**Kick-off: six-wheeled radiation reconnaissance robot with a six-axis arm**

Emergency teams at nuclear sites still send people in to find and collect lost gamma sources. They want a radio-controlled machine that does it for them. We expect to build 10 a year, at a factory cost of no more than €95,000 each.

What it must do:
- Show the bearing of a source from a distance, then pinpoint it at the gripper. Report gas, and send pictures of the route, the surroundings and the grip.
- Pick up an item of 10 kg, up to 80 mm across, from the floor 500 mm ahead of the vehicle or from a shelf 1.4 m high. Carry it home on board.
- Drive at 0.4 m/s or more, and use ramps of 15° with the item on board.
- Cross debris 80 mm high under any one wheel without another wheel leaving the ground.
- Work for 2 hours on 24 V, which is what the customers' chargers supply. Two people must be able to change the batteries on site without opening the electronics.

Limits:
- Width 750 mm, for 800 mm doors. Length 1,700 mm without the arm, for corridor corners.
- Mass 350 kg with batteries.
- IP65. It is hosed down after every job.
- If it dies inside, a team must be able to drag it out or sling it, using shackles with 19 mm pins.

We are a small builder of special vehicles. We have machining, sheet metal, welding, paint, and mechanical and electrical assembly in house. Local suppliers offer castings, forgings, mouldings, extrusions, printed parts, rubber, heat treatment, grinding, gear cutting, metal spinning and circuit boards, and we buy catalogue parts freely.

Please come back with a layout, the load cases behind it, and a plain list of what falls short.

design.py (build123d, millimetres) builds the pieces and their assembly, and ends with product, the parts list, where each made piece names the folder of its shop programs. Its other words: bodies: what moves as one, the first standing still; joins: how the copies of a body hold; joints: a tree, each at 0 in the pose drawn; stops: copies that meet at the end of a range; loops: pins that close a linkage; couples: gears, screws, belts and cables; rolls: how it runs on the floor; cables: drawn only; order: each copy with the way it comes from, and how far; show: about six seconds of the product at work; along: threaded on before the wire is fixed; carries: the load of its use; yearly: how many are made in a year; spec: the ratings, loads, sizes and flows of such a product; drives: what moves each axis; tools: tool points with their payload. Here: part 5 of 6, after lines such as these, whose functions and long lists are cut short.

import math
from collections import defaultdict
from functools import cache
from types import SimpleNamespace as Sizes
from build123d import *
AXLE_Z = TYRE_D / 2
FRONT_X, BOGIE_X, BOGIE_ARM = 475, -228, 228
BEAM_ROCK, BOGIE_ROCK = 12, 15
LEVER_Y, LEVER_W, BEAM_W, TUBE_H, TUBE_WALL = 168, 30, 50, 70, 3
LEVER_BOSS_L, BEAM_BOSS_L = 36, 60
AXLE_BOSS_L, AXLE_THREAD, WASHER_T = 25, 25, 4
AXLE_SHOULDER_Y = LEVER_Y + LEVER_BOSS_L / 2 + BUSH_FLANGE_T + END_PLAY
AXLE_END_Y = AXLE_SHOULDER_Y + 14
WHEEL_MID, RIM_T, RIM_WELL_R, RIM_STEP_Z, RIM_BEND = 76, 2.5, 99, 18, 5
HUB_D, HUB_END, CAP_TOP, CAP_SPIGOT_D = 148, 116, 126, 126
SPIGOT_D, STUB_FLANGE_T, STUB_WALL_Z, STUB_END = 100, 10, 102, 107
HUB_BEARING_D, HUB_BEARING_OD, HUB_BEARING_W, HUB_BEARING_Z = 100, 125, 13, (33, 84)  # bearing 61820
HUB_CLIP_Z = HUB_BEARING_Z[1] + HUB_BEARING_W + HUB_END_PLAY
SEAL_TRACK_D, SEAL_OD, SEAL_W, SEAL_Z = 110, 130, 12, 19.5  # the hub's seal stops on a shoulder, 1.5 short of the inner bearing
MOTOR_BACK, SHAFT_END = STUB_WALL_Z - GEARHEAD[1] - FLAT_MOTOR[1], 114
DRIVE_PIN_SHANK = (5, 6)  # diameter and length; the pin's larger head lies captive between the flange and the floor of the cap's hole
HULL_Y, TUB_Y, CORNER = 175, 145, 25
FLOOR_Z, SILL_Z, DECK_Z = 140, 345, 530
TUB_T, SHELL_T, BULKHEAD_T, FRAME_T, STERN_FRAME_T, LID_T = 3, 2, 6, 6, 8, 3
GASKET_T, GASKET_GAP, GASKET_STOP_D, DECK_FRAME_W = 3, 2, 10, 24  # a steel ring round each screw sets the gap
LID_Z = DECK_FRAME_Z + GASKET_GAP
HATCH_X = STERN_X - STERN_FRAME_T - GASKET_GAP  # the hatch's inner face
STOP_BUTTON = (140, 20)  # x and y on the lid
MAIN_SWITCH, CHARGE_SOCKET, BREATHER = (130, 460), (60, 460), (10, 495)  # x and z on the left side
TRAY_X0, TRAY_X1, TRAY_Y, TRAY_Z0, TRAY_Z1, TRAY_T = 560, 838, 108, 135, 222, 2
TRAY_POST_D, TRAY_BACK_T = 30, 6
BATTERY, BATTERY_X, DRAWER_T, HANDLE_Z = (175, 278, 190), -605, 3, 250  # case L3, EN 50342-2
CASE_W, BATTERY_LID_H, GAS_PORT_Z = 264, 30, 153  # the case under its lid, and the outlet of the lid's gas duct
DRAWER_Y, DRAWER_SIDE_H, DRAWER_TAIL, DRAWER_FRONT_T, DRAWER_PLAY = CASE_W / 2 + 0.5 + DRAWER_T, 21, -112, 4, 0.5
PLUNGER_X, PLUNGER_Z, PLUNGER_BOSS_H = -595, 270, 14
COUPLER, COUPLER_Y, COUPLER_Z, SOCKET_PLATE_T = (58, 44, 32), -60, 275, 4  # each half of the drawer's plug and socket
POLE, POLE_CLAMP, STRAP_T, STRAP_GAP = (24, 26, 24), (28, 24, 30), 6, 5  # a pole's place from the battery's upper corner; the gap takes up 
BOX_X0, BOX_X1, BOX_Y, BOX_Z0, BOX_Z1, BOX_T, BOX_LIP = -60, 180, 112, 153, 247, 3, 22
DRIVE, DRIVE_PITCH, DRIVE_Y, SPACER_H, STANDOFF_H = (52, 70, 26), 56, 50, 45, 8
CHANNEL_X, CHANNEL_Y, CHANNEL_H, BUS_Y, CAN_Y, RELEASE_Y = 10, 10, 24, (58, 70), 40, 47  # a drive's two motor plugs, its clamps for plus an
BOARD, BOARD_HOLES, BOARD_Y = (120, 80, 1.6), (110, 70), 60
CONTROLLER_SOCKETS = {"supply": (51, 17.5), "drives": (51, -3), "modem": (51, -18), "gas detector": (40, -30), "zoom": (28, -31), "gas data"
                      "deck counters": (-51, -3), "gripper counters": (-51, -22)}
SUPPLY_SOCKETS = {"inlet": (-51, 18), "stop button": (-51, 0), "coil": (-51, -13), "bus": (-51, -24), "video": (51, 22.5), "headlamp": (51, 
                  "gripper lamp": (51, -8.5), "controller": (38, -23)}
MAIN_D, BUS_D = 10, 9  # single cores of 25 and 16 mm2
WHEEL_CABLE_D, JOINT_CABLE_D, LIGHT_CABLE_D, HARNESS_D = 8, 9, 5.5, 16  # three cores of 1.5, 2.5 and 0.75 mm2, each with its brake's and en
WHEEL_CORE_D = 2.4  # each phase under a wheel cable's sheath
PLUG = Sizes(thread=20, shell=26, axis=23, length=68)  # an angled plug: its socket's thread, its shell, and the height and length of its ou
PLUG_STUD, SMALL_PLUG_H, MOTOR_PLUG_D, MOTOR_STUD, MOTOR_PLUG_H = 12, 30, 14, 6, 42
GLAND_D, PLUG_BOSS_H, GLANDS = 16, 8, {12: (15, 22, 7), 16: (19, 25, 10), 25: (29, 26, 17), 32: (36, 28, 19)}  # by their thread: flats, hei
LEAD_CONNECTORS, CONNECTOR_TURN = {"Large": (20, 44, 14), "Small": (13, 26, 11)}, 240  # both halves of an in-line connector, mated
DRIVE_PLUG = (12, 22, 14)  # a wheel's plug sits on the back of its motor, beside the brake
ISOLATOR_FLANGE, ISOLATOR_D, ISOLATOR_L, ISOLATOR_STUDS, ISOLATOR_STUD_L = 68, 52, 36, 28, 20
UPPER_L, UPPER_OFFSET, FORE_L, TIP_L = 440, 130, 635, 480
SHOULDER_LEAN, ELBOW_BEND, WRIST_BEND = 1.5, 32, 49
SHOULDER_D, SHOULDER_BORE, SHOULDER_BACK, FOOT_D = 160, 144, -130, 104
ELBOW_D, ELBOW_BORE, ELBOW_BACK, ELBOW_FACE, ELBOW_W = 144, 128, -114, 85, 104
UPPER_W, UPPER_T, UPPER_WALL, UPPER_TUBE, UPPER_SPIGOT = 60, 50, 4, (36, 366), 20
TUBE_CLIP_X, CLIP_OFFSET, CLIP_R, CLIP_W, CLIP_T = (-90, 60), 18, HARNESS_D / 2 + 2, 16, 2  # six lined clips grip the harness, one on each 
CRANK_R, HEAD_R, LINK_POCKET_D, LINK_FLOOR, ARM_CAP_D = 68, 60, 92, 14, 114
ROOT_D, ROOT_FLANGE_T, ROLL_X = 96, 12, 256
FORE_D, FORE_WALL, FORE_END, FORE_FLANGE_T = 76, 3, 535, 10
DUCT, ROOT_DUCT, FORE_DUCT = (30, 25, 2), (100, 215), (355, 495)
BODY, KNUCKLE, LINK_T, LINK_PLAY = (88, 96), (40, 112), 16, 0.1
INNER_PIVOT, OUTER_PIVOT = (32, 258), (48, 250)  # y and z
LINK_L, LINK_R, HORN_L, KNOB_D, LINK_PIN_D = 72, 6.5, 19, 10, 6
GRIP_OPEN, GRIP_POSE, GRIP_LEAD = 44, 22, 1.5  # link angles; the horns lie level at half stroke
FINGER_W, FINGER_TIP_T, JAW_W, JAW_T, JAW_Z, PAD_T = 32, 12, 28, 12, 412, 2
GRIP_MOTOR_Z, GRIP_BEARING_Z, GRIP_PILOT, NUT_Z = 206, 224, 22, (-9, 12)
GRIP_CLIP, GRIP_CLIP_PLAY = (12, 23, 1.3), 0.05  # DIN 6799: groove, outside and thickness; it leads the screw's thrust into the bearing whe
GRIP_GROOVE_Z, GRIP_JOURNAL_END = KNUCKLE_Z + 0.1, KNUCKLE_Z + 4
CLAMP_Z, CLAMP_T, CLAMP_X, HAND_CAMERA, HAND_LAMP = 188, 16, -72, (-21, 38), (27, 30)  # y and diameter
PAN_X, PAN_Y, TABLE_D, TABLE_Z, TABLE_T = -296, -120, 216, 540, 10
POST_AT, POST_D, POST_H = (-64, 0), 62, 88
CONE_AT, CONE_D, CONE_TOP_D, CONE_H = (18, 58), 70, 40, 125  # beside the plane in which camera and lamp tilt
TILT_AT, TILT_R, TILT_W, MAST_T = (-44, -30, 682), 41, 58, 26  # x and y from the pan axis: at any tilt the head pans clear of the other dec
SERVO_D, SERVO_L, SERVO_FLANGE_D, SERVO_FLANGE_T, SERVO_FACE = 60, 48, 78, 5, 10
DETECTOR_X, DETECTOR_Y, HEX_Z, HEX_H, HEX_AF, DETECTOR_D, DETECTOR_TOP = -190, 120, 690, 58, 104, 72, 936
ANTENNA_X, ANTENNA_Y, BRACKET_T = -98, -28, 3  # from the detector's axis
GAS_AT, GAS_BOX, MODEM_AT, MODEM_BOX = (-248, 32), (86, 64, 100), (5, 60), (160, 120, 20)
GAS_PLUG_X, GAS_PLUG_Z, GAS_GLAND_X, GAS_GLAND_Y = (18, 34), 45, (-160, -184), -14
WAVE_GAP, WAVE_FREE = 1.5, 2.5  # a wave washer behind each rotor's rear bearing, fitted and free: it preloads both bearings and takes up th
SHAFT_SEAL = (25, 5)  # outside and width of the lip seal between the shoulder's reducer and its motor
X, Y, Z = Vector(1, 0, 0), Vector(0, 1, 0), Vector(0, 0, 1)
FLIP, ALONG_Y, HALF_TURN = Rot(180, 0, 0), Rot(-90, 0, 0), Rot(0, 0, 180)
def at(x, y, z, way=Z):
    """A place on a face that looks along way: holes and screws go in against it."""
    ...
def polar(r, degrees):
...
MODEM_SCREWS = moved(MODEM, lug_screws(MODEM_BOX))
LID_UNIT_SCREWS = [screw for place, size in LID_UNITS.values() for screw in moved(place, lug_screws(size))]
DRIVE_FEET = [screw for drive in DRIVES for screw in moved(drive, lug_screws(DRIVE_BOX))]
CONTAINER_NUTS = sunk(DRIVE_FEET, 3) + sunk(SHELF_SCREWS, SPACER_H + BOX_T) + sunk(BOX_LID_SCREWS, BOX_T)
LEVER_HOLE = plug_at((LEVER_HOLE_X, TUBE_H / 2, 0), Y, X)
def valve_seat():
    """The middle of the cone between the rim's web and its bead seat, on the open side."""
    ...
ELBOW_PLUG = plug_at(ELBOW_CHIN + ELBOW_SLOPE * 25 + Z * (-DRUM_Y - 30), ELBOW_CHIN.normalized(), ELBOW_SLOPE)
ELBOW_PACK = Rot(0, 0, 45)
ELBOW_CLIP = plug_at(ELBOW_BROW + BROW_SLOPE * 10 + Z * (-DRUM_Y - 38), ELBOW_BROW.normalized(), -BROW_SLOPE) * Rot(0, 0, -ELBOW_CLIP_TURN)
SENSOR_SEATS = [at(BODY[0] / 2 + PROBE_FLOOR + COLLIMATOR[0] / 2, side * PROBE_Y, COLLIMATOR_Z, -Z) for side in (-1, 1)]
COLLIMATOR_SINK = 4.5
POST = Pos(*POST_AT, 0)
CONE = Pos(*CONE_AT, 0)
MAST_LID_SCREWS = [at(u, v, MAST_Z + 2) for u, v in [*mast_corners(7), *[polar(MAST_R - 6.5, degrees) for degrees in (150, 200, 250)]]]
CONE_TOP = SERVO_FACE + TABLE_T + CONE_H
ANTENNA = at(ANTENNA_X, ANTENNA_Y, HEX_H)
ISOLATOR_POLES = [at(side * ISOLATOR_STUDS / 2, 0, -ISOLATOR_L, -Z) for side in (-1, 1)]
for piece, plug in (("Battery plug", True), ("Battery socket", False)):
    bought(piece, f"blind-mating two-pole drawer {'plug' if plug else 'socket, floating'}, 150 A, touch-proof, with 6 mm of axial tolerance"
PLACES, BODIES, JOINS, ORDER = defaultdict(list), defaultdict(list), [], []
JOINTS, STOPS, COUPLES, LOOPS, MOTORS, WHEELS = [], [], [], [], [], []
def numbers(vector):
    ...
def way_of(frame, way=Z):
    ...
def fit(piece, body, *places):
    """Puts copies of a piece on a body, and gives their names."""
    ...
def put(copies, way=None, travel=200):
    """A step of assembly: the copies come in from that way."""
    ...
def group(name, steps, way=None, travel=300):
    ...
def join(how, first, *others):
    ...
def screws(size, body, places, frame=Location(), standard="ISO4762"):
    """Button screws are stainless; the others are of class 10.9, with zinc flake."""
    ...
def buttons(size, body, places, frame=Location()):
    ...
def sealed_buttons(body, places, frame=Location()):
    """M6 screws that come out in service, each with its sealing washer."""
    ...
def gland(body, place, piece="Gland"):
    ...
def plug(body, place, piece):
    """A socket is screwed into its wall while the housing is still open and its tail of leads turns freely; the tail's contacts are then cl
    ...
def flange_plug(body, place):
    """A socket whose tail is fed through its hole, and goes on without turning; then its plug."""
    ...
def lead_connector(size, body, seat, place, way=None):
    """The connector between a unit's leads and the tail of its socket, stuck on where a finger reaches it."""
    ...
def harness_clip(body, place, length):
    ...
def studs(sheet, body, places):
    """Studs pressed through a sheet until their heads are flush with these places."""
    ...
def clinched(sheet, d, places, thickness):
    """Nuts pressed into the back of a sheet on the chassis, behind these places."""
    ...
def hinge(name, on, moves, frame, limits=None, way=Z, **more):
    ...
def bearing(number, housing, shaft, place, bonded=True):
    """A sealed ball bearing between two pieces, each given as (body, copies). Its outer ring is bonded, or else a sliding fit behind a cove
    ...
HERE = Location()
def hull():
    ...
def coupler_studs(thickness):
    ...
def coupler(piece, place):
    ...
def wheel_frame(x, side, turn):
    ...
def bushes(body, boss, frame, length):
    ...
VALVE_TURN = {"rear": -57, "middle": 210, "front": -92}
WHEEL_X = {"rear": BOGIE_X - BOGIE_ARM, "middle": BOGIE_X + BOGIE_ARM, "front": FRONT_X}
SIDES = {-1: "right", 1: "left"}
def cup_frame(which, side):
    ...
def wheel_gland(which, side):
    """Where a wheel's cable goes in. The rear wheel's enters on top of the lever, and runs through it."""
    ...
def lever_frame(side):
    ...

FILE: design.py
def bogie(side):
    body, frame = f"{SIDES[side]} bogie", lever_frame(side)
    tube, boss, plug_boss = fit("Left lever tube" if side > 0 else "Lever tube", body, frame), fit("Lever boss", body, frame), fit("Plug boss", body, frame * LEVER_HOLE)
    cups = fit("Drive cup", body, cup_frame("rear", side), cup_frame("middle", side))
    join("weld", tube, boss, cups, plug_boss)
    steps = [put(tube), put(boss, Y, 60), put(cups[:1], -X, 60), put(cups[1:], X, 60), put(plug_boss, Z, 20), *bushes(body, boss, frame, LEVER_BOSS_L),
             *[gland(body, wheel_gland(which, side), "Wheel gland") for which in ("rear", "middle")]]
    end = at(BOGIE_X, side * AXLE_SHOULDER_Y, AXLE_Z, side * Y)
    ORDER.extend([*group(body, steps, side * Y), put(fit("Thrust washer", "chassis", end), side * Y), put(fit("Axle locknut", "chassis", end * Pos(0, 0, WASHER_T)), side * Y),
                  put(fit("Grease nipple", "chassis", end * Pos(0, 0, AXLE_END_Y - AXLE_SHOULDER_Y)), side * Y, 20)])
    hinge(body, "chassis", body, frame, [-BOGIE_ROCK, BOGIE_ROCK], -Z, holds_by="load")
    STOPS.extend({"joint": body, "at": angle, "between": [cups[k], f"Bogie buffer-{side + 2 + k}"]} for k, angle in enumerate((BOGIE_ROCK, -BOGIE_ROCK)))


def front_beam():
    body, frame = "front beam", Pos(FRONT_X, 0, AXLE_Z) * Rot(0, 90, 0) * Rot(0, 0, 90)
    tube, boss = fit("Beam tube", body, frame), fit("Beam boss", body, frame)
    cups = fit("Drive cup", body, *[cup_frame("front", side) for side in SIDES])
    posts = fit("Tray post", body, *sunk(TRAY_SCREWS, TRAY_T + TRAY_BACK_T))
    join("weld", tube, boss, cups, posts)
    steps = [put(tube), put(boss, X, 80), put(cups[:1], -Y, 60), put(cups[1:], Y, 60), put(posts, X, 120), *bushes(body, boss, frame, BEAM_BOSS_L),
             *[gland(body, wheel_gland("front", side), "Wheel gland") for side in SIDES]]
    ORDER.extend([*group(body, steps, -Z), put(fit("Beam pin", "chassis", BEAM_PIN), X), screws((6, 16), "chassis", PIN_SCREWS, BEAM_PIN),
                  put(fit("Angled grease nipple", "chassis", BEAM_PIN * Rot(0, 0, 30)), X, 20)])
    hinge(body, "chassis", body, frame, [-BEAM_ROCK, BEAM_ROCK], holds_by="load")  # the ground moves it
    STOPS.extend({"joint": body, "at": side * BEAM_ROCK, "between": tube + [f"Beam buffer-{k + 1}"]} for k, side in enumerate(SIDES))
    floor, rim, back = (fit(f"Tray {piece}", body, HERE) for piece in ("floor", "rim", "back"))
    right, left = fit("Right tray side", body, Pos(0, -TRAY_Y, 0)), fit("Left tray side", body, Pos(0, TRAY_Y + TRAY_T, 0))
    join("weld", floor, right, left)
    join("weld", rim, right, left)
    join("weld", back, floor, right, left)
    bumper = fit("Bumper", body, HERE)
    join("glue", floor, bumper)
    steps = [put(floor), put(right, -Y), put(left, Y), put(back, -X), put(rim, Z), put(bumper, X, 40), put(fit("Driving camera", body, TRAY_CAMERA), -Y),
             buttons((4, 8), body, sunk(POD_SCREWS, -TRAY_T), TRAY_CAMERA), buttons((3, 6), body, CAMERA_LID_SCREWS, TRAY_CAMERA),
             put(fit("Headlamp", body, TRAY_LAMP), Z), buttons((4, 10), body, sunk(POD_SCREWS, -3), TRAY_LAMP)]
    ORDER.extend([*group("tray", steps, X), screws((10, 20), body, TRAY_SCREWS)])


def wheel(which, side):
    body, carrier, out = f"{SIDES[side]} {which} wheel", "front beam" if which == "front" else f"{SIDES[side]} bogie", side * Y
    fixed, frame = cup_frame(which, side), wheel_frame(WHEEL_X[which], side, VALVE_TURN[which])
    stub, motor, shaft = fit("Stub axle", carrier, fixed), fit("Wheel gearmotor", carrier, fixed), fit("Wheel gearmotor shaft", body, frame)
    seats, clip = [frame * Pos(0, 0, z) for z in HUB_BEARING_Z], fit("Hub circlip", carrier, fixed * Pos(0, 0, HUB_CLIP_Z))
    hub, inner_rings, outer_rings = fit("Hub", body, frame), fit("Hub inner ring", carrier, *seats), fit("Hub outer ring", body, *seats)
    seal, cap, flange = fit("Hub seal", body, frame * Pos(0, 0, SEAL_Z)), fit("Hub cap", body, frame), fit("Drive flange", body, frame)
    middle = frame * Pos(0, 0, WHEEL_MID)
    inner, outer, valve = fit("Inner rim half", body, middle * FLIP), fit("Rim half", body, middle), fit("Valve", body, middle * valve_seat())
    tyre = fit("Tyre", body, Pos(middle.position) * ALONG_Y * Rot(0, 0, VALVE_TURN[which]))
    dowels, nuts = fit("Diamond pin 6", body, *moved(frame, sunk(DRIVE_DOWELS, DRIVE_PIN_SHANK[1]))), fit("Lock nut", body, *[frame * place * FLIP for place in sunk(RIM_STUDS, 2 * RIM_T)])
    join("press", hub, outer_rings, seal)
    join("press", stub, inner_rings)  # only a push fit: the hub keeps them apart, between shoulder and circlip
    join("snap", stub, clip)
    join("press", flange, dowels)
    join("press", outer, valve, tyre)  # the air presses the beads on their seats, and the valve belongs to the tube
    drive = [put(stub), put(fit(f"O ring {SPIGOT_D - 3}", carrier, fixed * Pos(0, 0, -3.5)), -out, 20), put(motor + shaft, -out), screws((5, 12), carrier, GEARMOTOR_SCREWS, fixed),
             put(fit("Drive plug", carrier, fixed * DRIVE_PLUG_AT), -out, 40), screws((2.5, 6), carrier, DRIVE_PLUG_SCREWS, fixed * DRIVE_PLUG_AT)]  # plugged in before the cup, on its loop of leads
    cover = [put(cap), put(fit(f"O ring {CAP_SPIGOT_D - 3}", body, frame * Pos(0, 0, HUB_END - 3.5)), -out, 20), *group(f"{body} flange", [put(flange), put(dowels, out, 30)], -out, 60),
             screws((6, 12), body, sunk(DRIVE_SCREWS, 5.5), frame)]
    rim = [put(inner), put(tyre, out), *group(f"{body} outer rim", [put(outer), studs(outer, body, moved(frame, RIM_STUDS)), put(valve, -way_of(middle * valve_seat()), 30)], out), put(nuts, -out, 30)]
    ORDER.extend([*group(f"{body} drive", drive, out), screws((8, 20), carrier, STUB_SCREWS, fixed),
                  *group(f"{body} hub", [put(hub), put(inner_rings[:1] + outer_rings[:1], -out, 60), put(seal, -out, 60), put(inner_rings[1:] + outer_rings[1:], out, 60)], out),
                  put(clip, out, 40), *group(f"{body} cap", cover, out),
                  screws((5, 12), body, sunk(CAP_SCREWS, 5.5), frame), *group(body, rim, out), screws((8, 16), body, WHEEL_BOLTS, frame, "ISO4017")])
    hinge(body, carrier, body, middle, None, side * Z)
    WHEELS.append([body, tyre[0]])
    MOTORS.append({"joint": body, "by": motor + shaft, "rated": 75, "peak": 110, "speed": 138, "brake": True})


def sealed(name, cover, body, frame, bore, z, way):
    """A cover goes on with its O-ring in the groove."""
    return group(name, [put(cover), put(fit(f"O ring {bore - 3}", body, frame * Pos(0, 0, z)), -way, 20)], way)


def boxed(piece, body, place, size, length=8):
    return [put(fit(piece, body, place), way_of(place), 100), buttons((4, length), body, lug_screws(size), place)]


def through_wall(piece, nut, body, place, wall, travel=60, then=()):
    """A fitting and its nut. then: the nut's further moves, out of the hull."""
    nuts, inward = fit(nut, body, place * Pos(0, 0, -wall) * FLIP), -way_of(place)
    return [put(fit(piece, body, place), -inward, 60), {"put": nuts, "path": [numbers(move) for move in (inward * travel, *then)]} if then else put(nuts, inward, travel)]


def electrics():
    body = "chassis"
    shelf, standoffs = fit("Shelf", body, HERE), fit("Standoff", body, *sunk(BOARD_SCREWS, BOARD[2] + STANDOFF_H + BOX_T))
    join("press", shelf, standoffs)
    box, lid = fit("Container", body, HERE), fit("Container lid", body, HERE)
    steps = [put(box), clinched(box, 4, CONTAINER_NUTS, BOX_T), put(fit("Servo drive", body, *DRIVES), Z), buttons((4, 8), body, DRIVE_FEET),
             put(fit("Spacer", body, *sunk(SHELF_SCREWS, BOX_T + SPACER_H)), Z),
             *group("shelf", [put(shelf), put(standoffs, -Z, 30), put(fit("Controller board", body, BOARDS[0]) + fit("Supply board", body, BOARDS[1]), Z), buttons((3, 8), body, BOARD_SCREWS)], Z),
             buttons((4, 10), body, SHELF_SCREWS)]
    ORDER.extend([*group("container", steps, Z, 420), buttons((6, 12), body, BOX_SCREWS)])
    steps = [put(lid), clinched(lid, 4, sunk(LID_UNIT_SCREWS, 3), BOX_T), put(fit("Lid grommet", body, *BOX_HOLES) + fit("Small grommet", body, *SIGNAL_HOLES), Z, 20),
             *[step for piece, (place, size) in LID_UNITS.items() for step in boxed(piece, body, place, size)]]
    ORDER.extend([*group("container lid", steps, Z, 320), buttons((4, 8), body, BOX_LID_SCREWS)])
    for (which, _), place in WHEEL_PLUGS.items():
        ORDER.extend(through_wall("Plug", "Bulkhead nut", body, place, TUB_T, 16, {"rear": (60 * X, 300 * Z), "middle": (), "front": (-60 * X + 20 * Z, 300 * Z)}[which]))
    for name in ("base", "shoulder"):
        ORDER.extend(through_wall("Plug", "Bulkhead nut", body, FRONT_PLUGS[name], SHELL_T, 30))
    for piece, nut, place in (("Harness plug", "Harness plug nut", FRONT_PLUGS["harness"]), ("Charging socket", "Switch nut", SOCKET_AT), ("Breather", "Breather nut", BREATHER_AT),
                              ("Release switch", "Switch nut", RELEASE_AT), ("Release button", "Switch nut", BUTTON_AT)):
        ORDER.extend(through_wall(piece, nut, body, place, SHELL_T))
    ORDER.extend([clinched(["Front shell-1"], 4, moved(SWITCH_AT, sunk(ISOLATOR_SCREWS, 5)), SHELL_T), put(fit("Main switch", body, SWITCH_AT), Y, 70), buttons((4, 12), body, ISOLATOR_SCREWS, SWITCH_AT)])
    for place in GAS_GLANDS:
        ORDER.extend(through_wall("Gland", "Breather nut", body, place, SHELL_T, then=(200 * X, 120 * Z)))

def close_up():
    body = "chassis"
    batteries, strap, drawer, lid = fit("Battery", body, *BATTERIES), fit("Battery strap", body, HERE), fit("Battery drawer", body, HERE), fit("Deck lid", body, HERE)
    poles = [battery * pole for battery in BATTERIES for pole in POLES]
    clamps = fit("Pole clamp", body, *poles[:3]) + fit("Pole fuse", body, poles[3])
    join("clamp", batteries[:1], clamps[:2])
    join("clamp", batteries[1:], clamps[2:])
    front, hatch, lug = (fit(piece, body, HERE) for piece in ("Drawer front", "Hatch", "Strap lug"))
    join("weld", drawer, front, hatch)
    join("weld", hatch, lug)
    steps = [put(drawer), put(front, Z), put(hatch, -X), put(lug, X, 60), clinched(front, 6, sunk(STRAP_SCREWS[1:], STRAP_T + STRAP_GAP), DRAWER_FRONT_T),
             studs(front, body, moved(BATTERY_PLUG, coupler_studs(DRAWER_FRONT_T))), *coupler("Battery plug", BATTERY_PLUG),
             *[step for vent in BATTERY_VENTS for step in through_wall("Battery vent", "Breather nut", body, vent, LID_T)],
             put(fit("Handle", body, Pos(HATCH_X - LID_T, 0, HANDLE_Z) * Rot(0, -90, 0)), -X), screws((8, 16), body, HANDLE_SCREWS), put(batteries, Z), put(strap, Z),
             buttons((6, 20), body, STRAP_SCREWS), put(clamps, Z, 40)]
    stops = lambda places: put(fit("Gasket stop", body, *sunk(places, LID_T + GASKET_GAP)), way_of(places[0]), 20)
    ORDER.extend([put(fit("Hatch gasket", body, HERE), -X), stops(HATCH_SCREWS), *group("battery drawer", steps, -X, 560), *sealed_buttons(body, HATCH_SCREWS),
                  *[put(fit("Plunger", body, seat * Pos(0, 0, PLUNGER_BOSS_H)), way_of(seat), 30) for seat in PLUNGER_SEATS]])
    steps = [put(lid), clinched(lid, 4, sunk(MODEM_SCREWS, 3), LID_T), *boxed("Radio modem", body, MODEM, MODEM_BOX), *through_wall("Stop button", "Switch nut", body, at(*STOP_BUTTON, LID_Z + LID_T), LID_T)]
    ORDER.extend([put(fit("Lid gasket", body, HERE), Z, 20), stops(LID_SCREWS), *group("deck lid", steps, Z, 80), *sealed_buttons(body, LID_SCREWS)])


def joint_drive(name, s, housing, body, frame, link, link_frame, speed, sign=1, connector=True):
    """Reducer and motor pack go into a housing on one body; the output carries the link. Gives the steps."""
    n, rotor_body, out = s.name, f"{name} rotor", way_of(frame)
    case, output, wave = fit(f"{n} reducer case", body, frame), fit(f"{n} reducer output", link, link_frame), fit(f"{n} {s.input}", rotor_body, frame)
    can, stator, brake = (fit(f"{n} {piece}", body, frame) for piece in ("motor can", "stator", "brake"))
    shield = fit(f"{s.kin} end shield", body, frame * Pos(0, 0, s.can_z - SETS[s.kin].can_z))
    shaft, rotor, disc = (fit(f"{n} {piece}", rotor_body, frame) for piece in ("rotor shaft", "rotor", "brake disc"))
    encoder, magnet = fit("Encoder", body, frame * Pos(0, 0, s.brake_z)), fit("Encoder disc", rotor_body, frame * Pos(0, 0, s.brake_z))
    seal = [] if s is HEAVY else fit(f"{n} seal", body, frame * Pos(0, 0, 4))
    dowels = [fit(f"{pin} {s.dowel_d}", link, link_frame * place)[0] for pin, place in zip(("Dowel", "Diamond pin"), sunk(s.dowels, s.dowel_in))]
    front = bearing(s.bearing, (body, can), (rotor_body, shaft), frame * Pos(0, 0, s.front_z))
    rear = bearing(s.bearing, (body, shield), (rotor_body, shaft), frame * Pos(0, 0, s.rear_z), False)
    spring = fit(f"{s.kin} wave washer", body, frame * Pos(0, 0, s.rear_z - WAVE_GAP))
    shaft_seal = fit("Shaft seal", body, frame * Pos(0, 0, s.case_z + 2 - SHAFT_SEAL[1])) if s.seal_room else []
    join("glue", can, stator)
    join("glue", shaft, rotor, disc, magnet)
    join("press", housing, seal)  # the seals' rubber jackets are oversize as sold
    join("press", can, shaft_seal)
    join("press", output, dowels)
    pack = [put(can), put(front, -out, 80), put(stator, -out, 80), put(shaft, -out, 120), put(rotor, -out, 120), put(rear, -out, 60), put(spring, -out, 60), put(shield, -out, 60),
            put(brake + disc, -out, 60), screws(s.end_screw, body, s.end_screws, frame), put(encoder + magnet, -out, 30), screws((2.5, 6), body, s.encoder_screws, frame),
            *([put(shaft_seal, out, 30)] if shaft_seal else []), put(wave, out, 30), screws(s.wave_screw, rotor_body, [at(0, 0, s.wave_z)], frame)]
    wiring = [lead_connector(s.connector, body, brake, frame * s.connector_at)] if connector else []
    hinge(rotor_body, body, rotor_body, frame)
    COUPLES.append({"follows": rotor_body, "drive": name, "ratio": s.ratio * sign, "between": wave + output, "unit": True})
    MOTORS.append({"joint": name, "by": stator + rotor, "rated": s.rated, "peak": s.peak, "speed": speed, "brake": True})
    reducer = [put(case + output), put(dowels, out, 30)]  # the pins are pressed in on the bench, with an anvil behind the output
    return [*group(f"{name} reducer", reducer, -out, 200), *group(f"{name} motor", pack, -out, 200), screws(s.case_screw, body, s.case_screws, frame), *wiring, *([put(seal, out, 30)] if seal else [])]


def arm():
    drum = fit("Base drum", "chassis", BASE)
    dowels = [fit(pin, "chassis", J1 * place)[0] for pin, place in zip(("Dowel 10", f"Diamond pin {BASE_PIN_D}"), sunk(BASE_DOWELS, 11))]
    join("press", ["Arm deck-1"], dowels)
    ORDER.extend([put(dowels, Z), *group("arm base", [put(drum), *joint_drive("base", LARGE, drum, "chassis", BASE, "turret", J1, 15), *flange_plug("chassis", BASE * BASE_PLUG)], Z),
                  screws((8, 20), "chassis", BASE_SCREWS, J1)])
    hinge("base", "chassis", "turret", J1, [-150, 150])

    housing = fit("Shoulder housing", "turret", J2)
    steps = [put(housing), *flange_plug("turret", J2 * SHOULDER_PLUG), put(fit("Harness bracket", "turret", J2), -X, 30), buttons((5, 10), "turret", HARNESS_BRACKET_SCREWS, J2),
             *harness_clip("turret", J2 * TURRET_CLIP, 6)]
    ORDER.extend([*group("turret", steps, Z), screws(LARGE.link_screw, "turret", LARGE.link_screws, J1), put(fit("Access cover", "turret", J2), Z), buttons((4, 8), "turret", ACCESS_SCREWS, J2),
                  *joint_drive("shoulder", HEAVY, housing, "turret", J2 * HALF_TURN, "upper arm", J2_OUT, 10),
                  *sealed("shoulder cover", fit("Shoulder cover", "turret", J2), "turret", J2, SHOULDER_BORE, SHOULDER_BACK + 3.5, -Y),
                  buttons((4, 12), "turret", cover_screws(SHOULDER_D, SHOULDER_BORE, SHOULDER_BACK), J2)])
    hinge("shoulder", "turret", "upper arm", J2, [-90, 90])

    body = "upper arm"
    crank, tube, head = fit("Upper crank", body, J2_OUT), fit("Upper tube", body, UPPER_TUBE_AT), fit("Upper head", body, J3_OUT)
    join("weld", tube, crank, head)  # TIG
    steps = [put(crank), put(tube, way_of(UPPER), 60), put(head, way_of(UPPER), 60), *[step for clip in TUBE_CLIPS for step in harness_clip(body, UPPER_TUBE_AT * clip, 6)]]
    ORDER.extend([*group(body, steps, Y, 100), screws(LARGE.link_screw, body, LARGE.link_screws, J2_OUT), *sealed_buttons(body, GREASE_PORTS, J2_OUT)])

    housing = fit("Elbow housing", "forearm root", J3)
    steps = [put(housing), *joint_drive("elbow", LARGE, housing, "forearm root", J3 * ELBOW_PACK, body, J3_OUT, 15, -1), *flange_plug("forearm root", J3 * ELBOW_PLUG),
             *sealed("elbow cover", fit("Elbow cover", "forearm root", J3), "forearm root", J3, ELBOW_BORE, ELBOW_BACK + 3.5, -Y),
             buttons((4, 12), "forearm root", cover_screws(ELBOW_D, ELBOW_BORE, ELBOW_BACK), J3), *harness_clip("forearm root", J3 * ELBOW_CLIP, 8)]
    ORDER.extend([*group("elbow", steps, -Y), screws(LARGE.link_screw, body, LARGE.link_screws, J3_OUT)])
    for k, (name, frame) in enumerate((("shoulder cap", J2_OUT), ("elbow cap", J3_OUT))):
        ORDER.extend([*sealed(name, fit("Arm cap", body, frame), body, frame, LINK_POCKET_D, LARGE.face + UPPER_T - 3.5, Y), buttons((4, 12), body, ARM_CAP_SCREWS[:k] + ARM_CAP_SCREWS[k + 1:], frame),
                      put(fit("Clip spacer", body, frame * CAP_CLIPS[k]), Y, 20), *harness_clip(body, frame * CAP_CLIPS[k], 20)])
    hinge("elbow", body, "forearm root", J3, [-182, 58])

    body, along = "forearm root", way_of(J4)
    root = fit("Forearm root", body, J4)
    steps = [put(root), *joint_drive("forearm roll", MEDIUM, root, body, J4, "forearm", J4, 25, connector=False), plug(body, J4 * ROLL_PLUG, "Motor plug"),
             lead_connector(MEDIUM.connector, body, root, J4 * ROLL_CONNECTOR, -along)]
    ORDER.extend([*group(body, steps, along), screws((8, 25), body, ROOT_SCREWS, J4), put(fit("Root duct", body, J4), -Y), buttons((3, 6), body, duct_screws(ROOT_D, ROOT_DUCT), J4),
                  put(fit("Junction box", body, J4 * JUNCTION), way_of(J4 * JUNCTION), 100), buttons((4, 8), body, JUNCTION_SCREWS, J4 * JUNCTION)])
    hinge("forearm roll", body, "forearm", J4, [-170, 170])

    body = "forearm"
    flange, tube, end = (fit(piece, body, J4) for piece in ("Roll flange", "Forearm tube", "Wrist flange"))
    join("weld", tube, flange, end)  # TIG
    housing = fit("Wrist housing", body, J5)
    steps = [put(housing), *joint_drive("wrist", MEDIUM, housing, body, J5 * HALF_TURN, "hand", J5_OUT, 25), plug(body, J5 * WRIST_PLUG, "Motor plug"),
             put(fit("Wrist cover", body, J5), -Y), buttons((3, 10), body, WRIST_COVER_SCREWS, J5)]
    ORDER.extend([*group(body, [put(flange), put(tube, along, 60), put(end, along, 60)], along), screws(MEDIUM.link_screw, body, MEDIUM.link_screws, J4), *group("wrist", steps, along),
                  *[{"put": screws((6, 20), body, WRIST_SCREWS[k::2], J4)["put"], "path": [numbers(-30 * along), [0, 150 * side, 0]]} for k, side in enumerate(SIDES)],
                  put(fit("Forearm duct", body, J4), -Y), buttons((3, 6), body, duct_screws(FORE_D, FORE_DUCT), J4)])
    hinge("wrist", body, "hand", J5, [-100 - WRIST_BEND, 100 - WRIST_BEND])

    body, down = "hand", way_of(TOOL)
    housing = fit("Hand housing", body, J6)
    steps = [put(housing), *joint_drive("tool", SMALL, housing, body, J6, "gripper", J6, 40), plug(body, J6 * HAND_PLUG, "Motor plug"), put(fit("Tool plate", "gripper", TOOL), down),
             screws(SMALL.link_screw, "gripper", SMALL.link_screws, J6), *group("gripper", gripper(), down), screws((5, 16), "gripper", sunk(BODY_SCREWS, 5.5), TOOL),
             put(fit("Wrist yoke", body, TOOL), -down), buttons((3, 16), body, HAND_SCREWS, TOOL), *[buttons((3, 6), body, [place], J6) for place in BLANK_SCREWS]]
    ORDER.extend([*group(body, steps, Y, 150), screws(MEDIUM.link_screw, body, MEDIUM.link_screws, J5_OUT)])
    hinge("tool", body, "gripper", J6, [-180, 180])


UPPER_TUBE_AT = J2_OUT * Pos(UPPER_OFFSET, -sum(UPPER_TUBE) / 2, LARGE.face + UPPER_T / 2) * Rot(0, 0, -90)
GRIP_TORQUE, GRIP_FORCE = 2.5, 250  # Nm at the screw, N at each jaw
GRIP_TRAVEL = HORN_L * math.sin(math.radians(GRIP_OPEN / 2))
GRIP_TURN = math.floor(GRIP_TRAVEL / GRIP_LEAD * 360)


def pinned(piece, body, place, grip):
    """A link pin from the side that its place faces, and its clip at the far end."""
    clip = place * Pos(0, 0, -grip - 0.9)
    return [put(fit(piece, body, place), way_of(place), 60), put(fit("Pin clip", body, clip), -way_of(clip, X), 10)]


def gripper():
    body, down, back = "gripper", way_of(TOOL), way_of(TOOL, X)
    one = lambda piece: fit(piece, body, TOOL)
    block, motor, shaft, screw = one("Gripper body"), one("Grip motor"), fit("Grip motor shaft", "grip screw", TOOL), fit("Grip screw", "grip screw", TOOL)
    nut = fit("Grip nut", "grip nut", TOOL * Pos(0, 0, INNER_PIVOT[1]))
    rings = bearing("6203", (body, block), ("grip screw", screw), TOOL * Pos(0, 0, GRIP_BEARING_Z), False)  # pressed on to the screw on the bench; both then slide into place
    clip = fit("Bearing clip", "grip screw", TOOL * Pos(0, 0, GRIP_GROOVE_Z + GRIP_CLIP_PLAY))
    steps = [put(block), put(motor + shaft, -down), screws((3, 10), body, GRIP_MOTOR_SCREWS, TOOL), *group("grip screw", [put(screw), put(rings, down), put(clip, -back, 25)], down, 100),
             put(screws((4, 6), "grip screw", [GRIP_SET_SCREW], TOOL, "ISO4026")["put"], back, BODY[0] / 2),
             put(one("Knuckle"), down), screws((5, 35), body, sunk(KNUCKLE_SCREWS, 5.5), TOOL), put(nut, down)]
    hinge("grip", body, "grip screw", TOOL, [-GRIP_TURN, GRIP_TURN], -Z)
    JOINTS.append({"name": "grip nut", "type": "slide", "on": body, "moves": "grip nut", "at": numbers((TOOL * Pos(0, 0, INNER_PIVOT[1])).position), "axis": numbers(down)})
    COUPLES.append({"follows": "grip nut", "drive": "grip", "ratio": GRIP_LEAD / 360, "between": nut + screw})
    MOTORS.append({"joint": "grip", "by": motor + shaft, "rated": GRIP_TORQUE, "peak": 3, "speed": 500})
    for side, name in SIDES.items():
        half = TOOL * Rot(0, 0, 90 - 90 * side)
        inner, outer = (half * Location(Plane((0, *pivot), x_dir=Y, z_dir=X)) * Rot(0, 0, -GRIP_POSE) for pivot in (INNER_PIVOT, OUTER_PIVOT))
        reach, swing = polar(LINK_L, GRIP_POSE)
        finger = half * Pos(0, swing, reach - LINK_L)
        jaw, pads = fit("Jaw", f"{name} finger", finger), fit("Jaw pad", f"{name} finger", *moved(finger, PADS))
        join("glue", jaw, pads)
        steps += [put(fit("Finger crank", f"{name} crank", inner), side * Y, 60), put(fit("Finger link", f"{name} link", outer), side * Y, 60),
                  *group(f"{name} finger", [put(fit("Finger", f"{name} finger", finger)), put(jaw, -side * Y, 30), put(pads, -side * Y, 10),
                                            screws((5, 12), f"{name} finger", sunk(JAW_SCREWS, 5.5), finger)], down, 100)]
        for pivot in (inner, outer):
            steps += pinned("Knuckle pin", body, pivot * Pos(0, 0, KNUCKLE[0] / 2), KNUCKLE[0])
            steps += pinned("Finger pin", f"{name} finger", pivot * Pos(0, LINK_L, FINGER_W / 2), FINGER_W)
        hinge(f"{name} crank", body, f"{name} crank", inner)
        hinge(f"{name} link", body, f"{name} link", outer)
        hinge(f"{name} finger", f"{name} crank", f"{name} finger", inner * Pos(0, LINK_L, 0))
        LOOPS.append({"between": [f"{name} finger", f"{name} link"], "at": numbers((outer * Pos(0, LINK_L, 0)).position), "axis": numbers(back)})
        LOOPS.append({"between": ["grip nut", f"{name} crank"], "type": "slot", "at": numbers((inner * Pos(*polar(HORN_L, 180 + GRIP_OPEN / 2), 0)).position), "axis": numbers(back), "along": [0, 1, 0]})
    collimator, sensors = one("Collimator"), fit("Gamma sensor", body, *moved(TOOL, SENSOR_SEATS))
    join("glue", collimator, sensors)
    saddle, clamp = one("Camera saddle"), one("Camera clamp")
    eyes = fit("Gripper camera", body, TOOL * Pos(CLAMP_X, HAND_CAMERA[0], 0)) + fit("Gripper lamp", body, TOOL * Pos(CLAMP_X, HAND_LAMP[0], 0))
    join("clamp", clamp, eyes)
    probe = one("Probe housing")
    return steps + [plug(body, TOOL * BODY_PLUG, "Small plug"), lead_connector("Small", body, block, TOOL * GRIP_CONNECTOR, -down), put(one("Gripper cover"), -Y),
                    buttons((3, 8), body, BODY_COVER_SCREWS, TOOL), put(probe, back), screws((5, 12), body, PROBE_SCREWS, TOOL), plug(body, TOOL * PROBE_PLUG, "Small plug"),
                    *group("collimator", [put(collimator), put(sensors, -down, 60)], back, 100), screws((4, 50), body, sunk(COLLIMATOR_SCREWS, COLLIMATOR_SINK), TOOL),
                    lead_connector("Small", body, probe, TOOL * PROBE_CONNECTOR, back), put(one("Probe lid"), back), buttons((3, 8), body, PROBE_LID_SCREWS, TOOL), put(saddle, -back),
                    screws((4, 10), body, sunk(SADDLE_SCREWS, 24), TOOL), put(eyes, -back), put(clamp, -back), screws((4, 16), body, CLAMP_SCREWS, TOOL)]


def servo(name, on, moves, frame, limits, speed, length):
    case, flange = fit("Servo", on, frame), fit("Servo flange", moves, frame)
    hinge(name, on, moves, frame, limits)
    MOTORS.append({"joint": name, "by": case + flange, "rated": 6, "peak": 12, "speed": speed, "brake": True})
    return [put(case + flange, way_of(frame), 100), screws((4, length), on, SERVO_SCREWS, frame)]


def deck_units():
    body = "turntable"
    post = [put(fit("Camera post", body, PAN * POST)), put(fit("Tilt barrel", body, TILT), Z), screws((5, 16), body, BARREL_SCREWS, PAN)]
    table = [put(fit("Turntable", body, PAN)), put(fit("Antenna pedestal", body, PAN * CONE), Z), *group("camera post", post, Z), screws((5, 16), body, sunk(POST_SCREWS + CONE_SCREWS, 5.5), PAN)]
    ORDER.extend([*servo("camera pan", "chassis", body, PAN, [-170, 170], 30, 12), *group(body, table, Z), screws((4, 12), body, sunk(SERVO_OUT, 4.5 - TABLE_T), PAN),
                  put(fit("Video antenna", body, PAN * CONE * Pos(0, 0, CONE_TOP)), Z), gland(body, PAN * CONE * CONE_GLAND), gland(body, TILT * at(0, 0, -TILT_W, -Z)),
                  *servo("camera tilt", body, "camera mast", TILT, [-50, 60], 30, 12)])
    body = "camera mast"
    mast = [put(fit("Camera mast", body, TILT)), put(fit("Survey camera", body, TILT * MAST_CAMERA) + fit("Survey lamp", body, TILT * MAST_LAMP), Y),
            screws((4, 12), body, sunk(moved(MAST_CAMERA, POD_SCREWS) + moved(MAST_LAMP, POD_SCREWS), -5), TILT)]
    ORDER.extend([*group(body, mast, -Y), screws((4, 12), body, sunk(SERVO_OUT, -5), TILT), put(fit("Mast lid", body, TILT), -Y), buttons((3, 8), body, MAST_LID_SCREWS, TILT)])
    body = "chassis"
    bracket = [put(fit("Antenna bracket", body, DETECTOR)), *through_wall("Antenna", "Plug nut", body, DETECTOR * ANTENNA, BRACKET_T)]
    ORDER.extend([put(fit("Deck O ring", body, DECK_HOLE * Pos(0, 0, -SHELL_T / 2)), Z, 20), put(fit("Detector post", body, DETECTOR), Z),
                  screws((6, 16), body, DETECTOR_SCREWS, DETECTOR), gland(body, DETECTOR * POST_GLAND),
                  *boxed("Gas detector", body, Pos(*GAS_AT, DECK_Z), GAS_BOX, 10), put(fit("Detector head", body, DETECTOR), Z), *servo("detector scan", body, "deck detector", SCAN, None, 20, 65),
                  *group("antenna", bracket, Z), buttons((5, 12), body, BRACKET_SCREWS, DETECTOR)])
    body = "deck detector"
    ORDER.extend([put(fit("Detector carrier", body, SCAN), Z), screws((4, 12), body, sunk(SERVO_OUT, SERVO_FACE - CARRIER_Z + 4.5), SCAN), put(fit("Deck sensor", body, SCAN), Z),
                  screws((3, 10), body, SENSOR_SCREWS, SCAN), put(fit("Detector cover", body, SCAN), Z), buttons((3, 10), body, COVER_SCREWS, SCAN)])


hull()
electrics()
front_beam()
for side in SIDES:
    bogie(side)
    for which in WHEEL_X:
        wheel(which, side)
deck_units()
arm()
close_up()


# Cables. A fixed one is laid through its corners, which are then rounded

CABLES = []


def on(body, frame, *corners):
    return [(body, (frame * Pos(*corner)).position) for corner in corners]


def fixed(*corners):
    return on("chassis", HERE, *corners)


def rounded(corners, radius):
    """Points (body, place, direction) along a line, with the widest bends that its legs have room for."""
    legs = [b[1] - a[1] for a, b in zip(corners, corners[1:])]
    ways = [leg.normalized() for leg in legs]
    sharp = [0, *[math.tan(math.radians(a.get_angle(b)) / 2) for a, b in zip(ways, ways[1:])], 0]
    room = [leg.length / (a + b + 1e-9) for leg, a, b in zip(legs, sharp, sharp[1:])]
    points = [(*corners[0], ways[0])]
    for (body, p), a, b, t, *most in zip(corners[1:], ways, ways[1:], sharp[1:], room, room[1:]):
        r = min(radius, *most)
        middle = [(body, p + (b - a).normalized() * r * (math.hypot(1, t) - 1), (a + b).normalized())] if t > 0.45 else []
        points += [(body, p - a * r * t, a), *middle, (body, p + b * r * t, b)]
    points.append((*corners[-1], ways[-1]))
    return points[:1] + [b for a, b in zip(points, points[1:]) if (b[1] - a[1]).length > 0.5]


def held(body, frame, point, way):
    """Where a plug, a gland or a clip holds a cable, and which way it runs there."""
    return [(body, (frame * Pos(*point)).position, way_of(frame, way))]


def clipped(body, clip, sense):
    return [point for end in (-sense, sense) for point in held(body, clip, (end * CLIP_W / 2, CLIP_OFFSET, CLIP_R + 0.5), X * sense)]


def hung(points):
    """Gives each free point between held ones the direction of the arc through it and its neighbours."""
    def way(before, here, after):
        a, b = here[1] - before[1], after[1] - here[1]
        return (a * b.dot(b) + b * a.dot(a)).normalized()
    return [point if len(point) == 3 else (*point, way(points[k - 1], point, points[k + 1])) for k, point in enumerate(points)]


def lay(d, points, finish="black rubber"):
    CABLES.append({"d": d, "finish": finish, "through": [[body, [round(v, 2) for v in p], numbers(way)] for body, p, way in points]})


def cable(d, corners, radius=0, finish="black rubber"):
    lay(d, rounded(corners, radius or 5 * d), finish)


def strand(line, side, degrees, offset):
    """One cable of a bundle, which keeps its side of the middle line; its angle is counted from that direction."""
    side, points = side.rotate(Axis((0, 0, 0), line[0][2]), degrees), []
    for (*_, before), (body, p, way) in zip(line[:1] + line, line):
        side -= (before + way) * (side.dot(way) / (1 + before.dot(way)))
        points.append((body, p + side * offset, way))
    return points


def cores(d, corners, side):
    """A motor's three phases, and the lead of its brake and encoder, without a sheath."""
    line = rounded(corners, 60)
    for k in range(4):
        lay(d if k else 1.25 * d, strand(line, side, 90 * k, 0.82 * d))


def wound(r, angles, z0, z1):
    """The corners of a lead that runs round the z axis at this radius."""
    outside = r / math.cos(math.radians(angles.step / 2))
    return [(*polar(outside, degrees), z0 + (z1 - z0) * k / (len(angles) - 1)) for k, degrees in enumerate(angles)]


def branch(points, near, leg, corners, radius=30):
    """A strand that leaves its bundle near a corner, runs straight on for a leg, and then takes its own way."""
    last = min(range(len(points)), key=lambda k: (points[k][1] - near[0][1]).length)
    body, p, way = points[last]
    return points[:last] + rounded([(body, p), (body, p + way * leg), *corners], radius)

SOCKETS = {name: (board * Pos(*place, BOARD[2])).position for board, sockets in zip(BOARDS, (CONTROLLER_SOCKETS, SUPPLY_SOCKETS)) for name, place in sockets.items()}
ROWS = {-1: ("right rear wheel", "camera pan", "shoulder", "base", "elbow", "forearm roll", "right middle wheel", "right front wheel"),
        1: ("left rear wheel", "camera tilt", "grip", "detector scan", "wrist", "tool", "left middle wheel", "left front wheel")}  # the drives' channels, from the rear
CHANNELS = {name: (DRIVE_X[k // 2] + CHANNEL_X * (2 * (k % 2) - 1), side * CHANNEL_Y, BOX_Z0 + BOX_T + CHANNEL_H) for side, row in ROWS.items() for k, name in enumerate(row)}
CLAMP_LEVEL = BOX_Z0 + BOX_T + DRIVE[2] + 6
RED = "red rubber"


def rise(place, height):
    """Straight up or down from a terminal to the height at which the cable crosses the hull."""
    return fixed(place, (*place[:2], height))


def fall(place, height):
    return rise(place, height)[::-1]


def terminal(unit, x, y):
    """A terminal on top of a unit on the container's lid, from its middle."""
    place, size = LID_UNITS[unit]
    return place.position.X + x, place.position.Y + y, LID_TOP + size[2]


def from_board(socket, hole, dx, dy, height, below=10):
    """From a socket of a board, along under the container's lid and up through one of its holes."""
    x, y, _ = hole.position
    return rise(tuple(SOCKETS[socket]), BOX_Z1 - below) + fixed((x + dx, y + dy, BOX_Z1 - below), (x + dx, y + dy, height))


def inside(place, x=0, y=0, reach=45):
    """From a bulkhead plug's inner end into the hull."""
    return on("chassis", place, (x, y, -PLUG_STUD), (x, y, -reach))


def outlet(body, place, size, sense=1, x=0):
    """The end of a cable at an angled plug: it leaves it, or goes into it."""
    return held(body, place, (x, size.length, size.axis), Y * sense)


def power():
    rear, front = ((battery * POLES[0]).position.X for battery in BATTERIES)
    y, z, reach = POLES[1].position.Y, STRAP_Z + MAIN_D / 2, POLE_CLAMP[0] / 2
    minus, plus, top = COUPLER_Y + 12, COUPLER_Y - 12, COUPLER_Z + COUPLER[1] / 2
    plug_x, socket_x = BATTERY_PLUG.position.X + 25, SOCKET_X - COUPLER[2] / 2
    load, battery_side = (SWITCH_AT * pole for pole in ISOLATOR_POLES)
    stud_end = lambda pole, reach: on("chassis", pole, (0, 0, ISOLATOR_STUD_L), (0, 0, ISOLATOR_STUD_L + reach))
    # The drawer's leads and the batteries' gas hoses come out with it
    cable(MAIN_D, fixed((rear + reach, y, z - 14), (front - reach, y, z - 14)))
    cable(MAIN_D, fixed((rear, POLE_CLAMP[1] / 2 - y, z), (rear, minus, z)) + fall((plug_x, minus, top), z), 30)
    cable(MAIN_D, fixed((front + reach, -y, z), (-340, -y, z), (-290, plus, z)) + fall((plug_x, plus, top), z), 30, RED)
    for side, battery, vent in zip(SIDES, BATTERIES, BATTERY_VENTS):
        x, y, z = BATTERY_X - 11, side * (CASE_W / 2 + 4.5), vent.position.Z
        cable(6, fixed((battery.position.X - 6, y, z), (x, y, z), (x, vent.position.Y + 6 * side, z)), 18, "clear")
    cable(MAIN_D, rise((socket_x, minus, top), 370) + fall(terminal("Fuse block", -35, -15), 370))
    cable(MAIN_D, rise((socket_x, plus, top), MAIN_SWITCH[1]) + stud_end(battery_side, 34)[::-1], finish=RED)
    cable(MAIN_D, stud_end(load, 52) + fall(terminal("Fuse block", 13, 8), 350), finish=RED)
    cable(6, on("chassis", SOCKET_AT, (0, 0, -14), (0, 0, -60)) + fall(terminal("Fuse block", -4, 18), 430))
    cable(4, rise(terminal("Fuse block", 5, 18), 300) + on("chassis", battery_side, (0, -50, ISOLATOR_STUD_L - 4), (0, -5, ISOLATOR_STUD_L - 4)), finish=RED)
    cable(MAIN_D, rise(terminal("Fuse block", -20, 12), 340) + fall(terminal("Contactor", 0, 14), 340), finish=RED)
    cable(MAIN_D, rise(terminal("Contactor", 0, -14), 460) + fall(terminal("Bus fuses", 20, -18), 460), finish=RED)
    cable(MAIN_D, rise(terminal("Fuse block", -22, -15), 350) + fall(terminal("Bus fuses", 20, 18), 350))
    for side, pole, x, height in ((-1, 0, 7, 340), (-1, 1, 7, 360), (1, 0, -10, 350), (1, 1, -10, 360)):
        y, finish = side * BUS_Y[pole], RED if pole else "black rubber"
        cable(BUS_D, rise(terminal("Bus fuses", x, 18 - 36 * pole), height) + fall((DRIVE_X[0], y, CLAMP_LEVEL + 7), height), finish=finish)
        cable(BUS_D, fixed((DRIVE_X[0] - 8, y, CLAMP_LEVEL), (DRIVE_X[-1] + 8, y, CLAMP_LEVEL)), finish=finish)
    hole = BOX_HOLES[-1]
    cable(4, from_board("inlet", hole, 6, 15, 320) + fall(terminal("Fuse block", -36, -2), 320))
    cable(4, from_board("stop button", hole, 4, -16, 320) + fall((*STOP_BUTTON, LID_Z + LID_T - 42), 320))
    cable(3, from_board("coil", hole, -2, -16, 340, 16) + fall(terminal("Contactor", -16, 0), 340))
    cable(3, from_board("bus", hole, -11, -12, 320, 22) + fall(terminal("Bus fuses", -20, 0), 320))
    cable(5, rise(tuple(SOCKETS["controller"]), BOX_Z1 - 12) + fixed((SOCKETS["supply"].X, 15, BOX_Z1 - 12)) + fall(tuple(SOCKETS["supply"]), BOX_Z1 - 12), 15)
    x, y, z = BOX_X1 - 12, SOCKETS["drives"].Y, BOX_Z1 - 18
    cable(4, rise(tuple(SOCKETS["drives"]), z) + fixed((x - 16, y, z), (x, -CAN_Y, z - 8), (x, -CAN_Y, CLAMP_LEVEL), (BOX_X0 + 12, -CAN_Y, CLAMP_LEVEL), (BOX_X0 + 12, CAN_Y, CLAMP_LEVEL),
                                                       (DRIVE_X[-1] + 8, CAN_Y, CLAMP_LEVEL)), 12)
    # Brake release: its feed, its button, its contact in the stop button's loop, and a cable to each row of drives
    switch = lambda x, y, reach: on("chassis", RELEASE_AT, (x, y, -42), (x, y, -reach))
    cable(4, switch(-5, 0, 66) + fall(terminal("Fuse block", -13, 20), 420), finish=RED)
    cable(4, switch(5, 2, 62) + on("chassis", BUTTON_AT, (0, 2, -62), (0, 2, -42)))
    cable(3, switch(0, 5, 70) + fixed((10, 90, 475), (STOP_BUTTON[0] - 5, STOP_BUTTON[1] + 5, 475), (STOP_BUTTON[0] - 5, STOP_BUTTON[1] + 5, LID_Z + LID_T - 42)))
    for side, x, reach in ((-1, -2, 120), (1, 3, 75)):
        y = side * RELEASE_Y
        cable(4, switch(x, -5, reach) + fixed((-45, y + 10 * side, 370), (-45, y + 10 * side, 240), (-46, y, 212), (-46, y, CLAMP_LEVEL), (DRIVE_X[-1] + 8, y, CLAMP_LEVEL)), 13)


def hull_signals():
    right, left = SIGNAL_HOLES
    modem = lambda x, y: (MODEM_AT[0] + x, MODEM_AT[1] + y, LID_Z + LID_T)
    cable(4, from_board("video", left, -3, 4, 450) + fall(terminal("Video transmitter", 38, 18), 450))
    cable(3, from_board("view", right, -3, -4, 300, 16) + fall(terminal("Video transmitter", -20, -18), 300))
    cable(4, from_board("modem", right, 0, 4, 480) + fall(modem(5, 0), 480))
    # The gas detector's 12 V and its RS-485 come up through two glands, and loop down into its plugs
    feeds = from_board("gas detector", right, 4, 0, 490), from_board("gas data", BOX_HOLES[1], 0, -12, 410, 18)
    for feed, gland_x, plug_x, top in zip(feeds, GAS_GLAND_X, GAS_PLUG_X, (98, 88)):
        x = GAS_AT[0] + plug_x
        cable(4, feed + fixed((gland_x, GAS_GLAND_Y, feed[-1][1].Z), (gland_x, GAS_GLAND_Y, DECK_Z + top), (x, GAS_GLAND_Y, DECK_Z + top), (x, GAS_GLAND_Y, DECK_Z + GAS_PLUG_Z + 22)), 30)
    x, y, z = (DETECTOR * ANTENNA * Pos(0, 0, -16)).position
    gland_z, post = (DETECTOR * POST_GLAND).position.Z, lambda x, y, z: (DETECTOR_X + x, DETECTOR_Y + y, z)
    cable(4, rise(modem(-5, 3), 460) + fixed(post(5, 0, 460), post(5, 0, gland_z), (x + 20, DETECTOR_Y, gland_z), (x, y, gland_z + 50), (x, y, z)))
    scan = SCAN.position.Z - SERVO_L
    cable(5, rise(CHANNELS["detector scan"], 330) + fixed(post(-3, -6, 330), post(-3, -6, 640), post(-3, -12, scan - 15), post(-3, -12, scan)))
    cable(4, from_board("deck counters", BOX_HOLES[-2], 6, 15, 340) + fixed(post(-3, 6, 340), post(-3, 6, 640), post(-3, 12, scan - 15), post(-3, 12, scan)))
    cable(4, on("deck detector", SCAN, (3, 0, SERVO_FACE), (3, 0, CARRIER_Z)))
    pan = lambda degrees: tuple((PAN * Pos(*polar(18, degrees), -SERVO_L)).position)
    cable(5, rise(CHANNELS["camera pan"], 450) + fall(pan(180), 450))
    cable(5, rise(CHANNELS["camera tilt"], 350) + fall(pan(120), 350))
    cable(4, rise(terminal("Video transmitter", -38, -18), 450) + fall(pan(240), 450))
    cable(3, from_board("zoom", right, 2, -4, 450, 22) + fall(pan(300), 450))
    cable(3, from_board("survey lamp", left, 0, -1, 380, 15) + fall(pan(60), 380))
    x, y, z = (PAN.inverse() * TILT * Pos(0, 0, -SERVO_L)).position  # the tilt servo's cable is wound round its post, out of the mast's way
    cable(5, on("turntable", PAN, (-2.3, 0, SERVO_FACE), (-2.3, 0, 24), (-2.3, 0, 42)) + on("turntable", PAN * POST, *wound(POST_D / 2 + 3, range(-60, -571, -30), 46, 98))
          + on("turntable", PAN, (x - 24, 72, z - 26), (x, 72, z), (x, y, z)), 40)
    # The video antenna's coax runs unbroken through the pan servo's bore, and twists in its free length below
    cable(4, rise(terminal("Video transmitter", -38, 0), 370) + fixed((PAN_X + 2.6, PAN_Y, 370)) + on("turntable", PAN, (2.6, 0, 60), (14, 8, 138), (48, 4, 138))
          + on("turntable", PAN * CONE * CONE_GLAND, (0, 0, 38), (0, 0, -CONE_D / 2)) + on("turntable", PAN * CONE, (0, 0, CONE_TOP - 11)), 15)
    x, y, _ = MAST_CAMERA.position
    cable(4, on("camera mast", TILT, (2, 2, SERVO_FACE), (2, 2, 29), (62, 66, 29), (x, y, 29), (x, y, SERVO_FACE)))
    cable(4, on("camera mast", TILT * MAST_CAMERA, (-33, 0, 30), (-60, 0, 30)) + on("camera mast", TILT * MAST_LAMP, (-60, 0, 18), (-28, 0, 18)))


def wheel_cables(side):
    """Each loop has slack for its lever's whole swing, and keeps bends of three diameters through it."""
    rear, middle, front = (WHEEL_PLUGS[which, side] for which in WHEEL_X)
    bogie, beam, d, top = f"{SIDES[side]} bogie", "front beam", WHEEL_CABLE_D, GLANDS[GLAND_D][1]
    loop = lambda body, *points: on(body, HERE, *[(x, side * LEVER_Y, z) for x, z in points])
    into = lambda body, which: held(body, wheel_gland(which, side), (0, 0, top), -Z) + held(body, wheel_gland(which, side), (0, 0, 0), -Z)
    through_lever = on(bogie, wheel_gland("rear", side), (0, 0, -8), (0, 0, -PLUG_BOSS_H - TUBE_H / 2)) + on(bogie, cup_frame("rear", side) * CUP_GLAND, (0, 0, 30), (0, 0, 0))
    lay(d, hung(outlet("chassis", rear, PLUG) + loop("chassis", (-212, 314)) + loop(bogie, (-256, 334), (-301, 323)) + into(bogie, "rear")) + rounded(through_lever, 3.5 * d))
    lay(d, hung(outlet("chassis", middle, PLUG) + loop("chassis", (162, 206), (168, 162)) + loop(bogie, (137, 132), (96, 147)) + into(bogie, "middle")))
    arch = hung(outlet("chassis", front, PLUG, x=-2.2 * side) + loop("chassis", (260, 357), (309, 343)) + loop(beam, (334, 291), (355, 236)) + into(beam, "front"))
    lay(d, arch)
    end = on(beam, TRAY_CAMERA, (-90, 0, 14), (-42, 0, 14)) if side < 0 else on(beam, TRAY_LAMP, (-90, 0, 14), (-45, 0, 14))
    lay(4, branch(strand(arch, way_of(front, side * X), 0, 6.2), loop(beam, (334, 291)), 32, on(beam, HERE, (420, side * 130, 257), (560, side * 132, 256)) + end))
    # In the cup the leads lie in a loop round brake and encoder, long enough to reach the drive's plug while the drive is out
    for body, which in ((bogie, "rear"), (bogie, "middle"), (beam, "front")):
        cup, z = cup_frame(which, side), CUP_GLAND.position.Z
        cores(WHEEL_CORE_D, on(body, cup, (CUP_GLAND.position.X, 0, z), (41, 0, z), (31, 0, z), *wound(32, range(45, 271, 45), z, MOTOR_BACK - 10))
              + on(body, cup * DRIVE_PLUG_AT, (0, DRIVE_PLUG[1] / 2 + 8, 10), (0, DRIVE_PLUG[1] / 2, 10)), way_of(cup))
    cable(d, inside(rear, reach=TUB_Y - CHANNEL_Y) + fall(CHANNELS[f"{SIDES[side]} rear wheel"], rear.position.Z), 30)
    cable(d, inside(middle, reach=40) + fall(CHANNELS[f"{SIDES[side]} middle wheel"], middle.position.Z), 30)
    corners = inside(front, reach=40)
    cable(d, corners + fixed((*tuple(corners[1][1])[:2], 320)) + fall(CHANNELS[f"{SIDES[side]} front wheel"], 320), 25)
    thin = inside(front, 0, 6.5, 22)
    x, y, _ = thin[1][1]
    if side < 0:
        cable(3, thin + fixed((x, y, 300)) + fall(terminal("Video transmitter", 38, -18), 300))
    else:
        cable(3, from_board("headlamp", SIGNAL_HOLES[1], 0.5, 5.4, 335, 22) + fixed((x, y, 335)) + thin[::-1])


def pack_leads(s, body, frame, r, z, socket):
    """A motor pack's phases and the leads of its brake and encoder run to the connector on the brake. From there the socket's tail goes round the pack, at this radius and
    to this height: a loop long enough to plug in with the pack outside its housing."""
    width, length, height = LEAD_CONNECTORS[s.connector]
    flange, skin, drop = s.shield_z - 3, s.brake_d / 2, max(7, 3.75 * s.core_d)
    out = s.brake_z if s.lead_r + s.lead_d / 2 < skin else flange  # the small brake's hole runs through its whole length
    end = lambda x, z, reach, sense=-1: on(body, frame * s.connector_at, (x, sense * (length / 2 + reach), z), (x, sense * length / 2, z))
    bend = out - 3.75 * s.core_d
    phases(s, on(body, frame, (s.lead_r, 0, s.wall_z - 1 - s.stator_l), (s.lead_r, 0, out), (s.lead_r, 0, bend), *wound(s.connector_r + 1, range(330, 299, -30), bend, flange - drop))
           + end(2, drop, 5), way_of(frame, X))
    cable(2, on(body, frame, (*polar(skin, 310), flange - 4.5)) + end(3 - width / 2, 4.5, 9))
    cable(2, on(body, frame, (*polar(10, 335), s.brake_z - 5), (*polar(skin + 1, 325), s.brake_z - 5), (*polar(skin + 2.5, 312), s.brake_z + 1)) + end(3 - width / 2, height - 2.5, 9))
    cores(s.core_d, end(0, drop, length / 3, 1)[::-1] + on(body, frame, *wound(r, range(180, 29, -30), (flange - drop + 2 * z) / 3, z)) + socket, way_of(frame))


def phases(s, corners, side):
    line = rounded(corners, 60)
    for k in range(3):
        lay(s.core_d, strand(line, side, 120 * k, 0.58 * s.core_d))
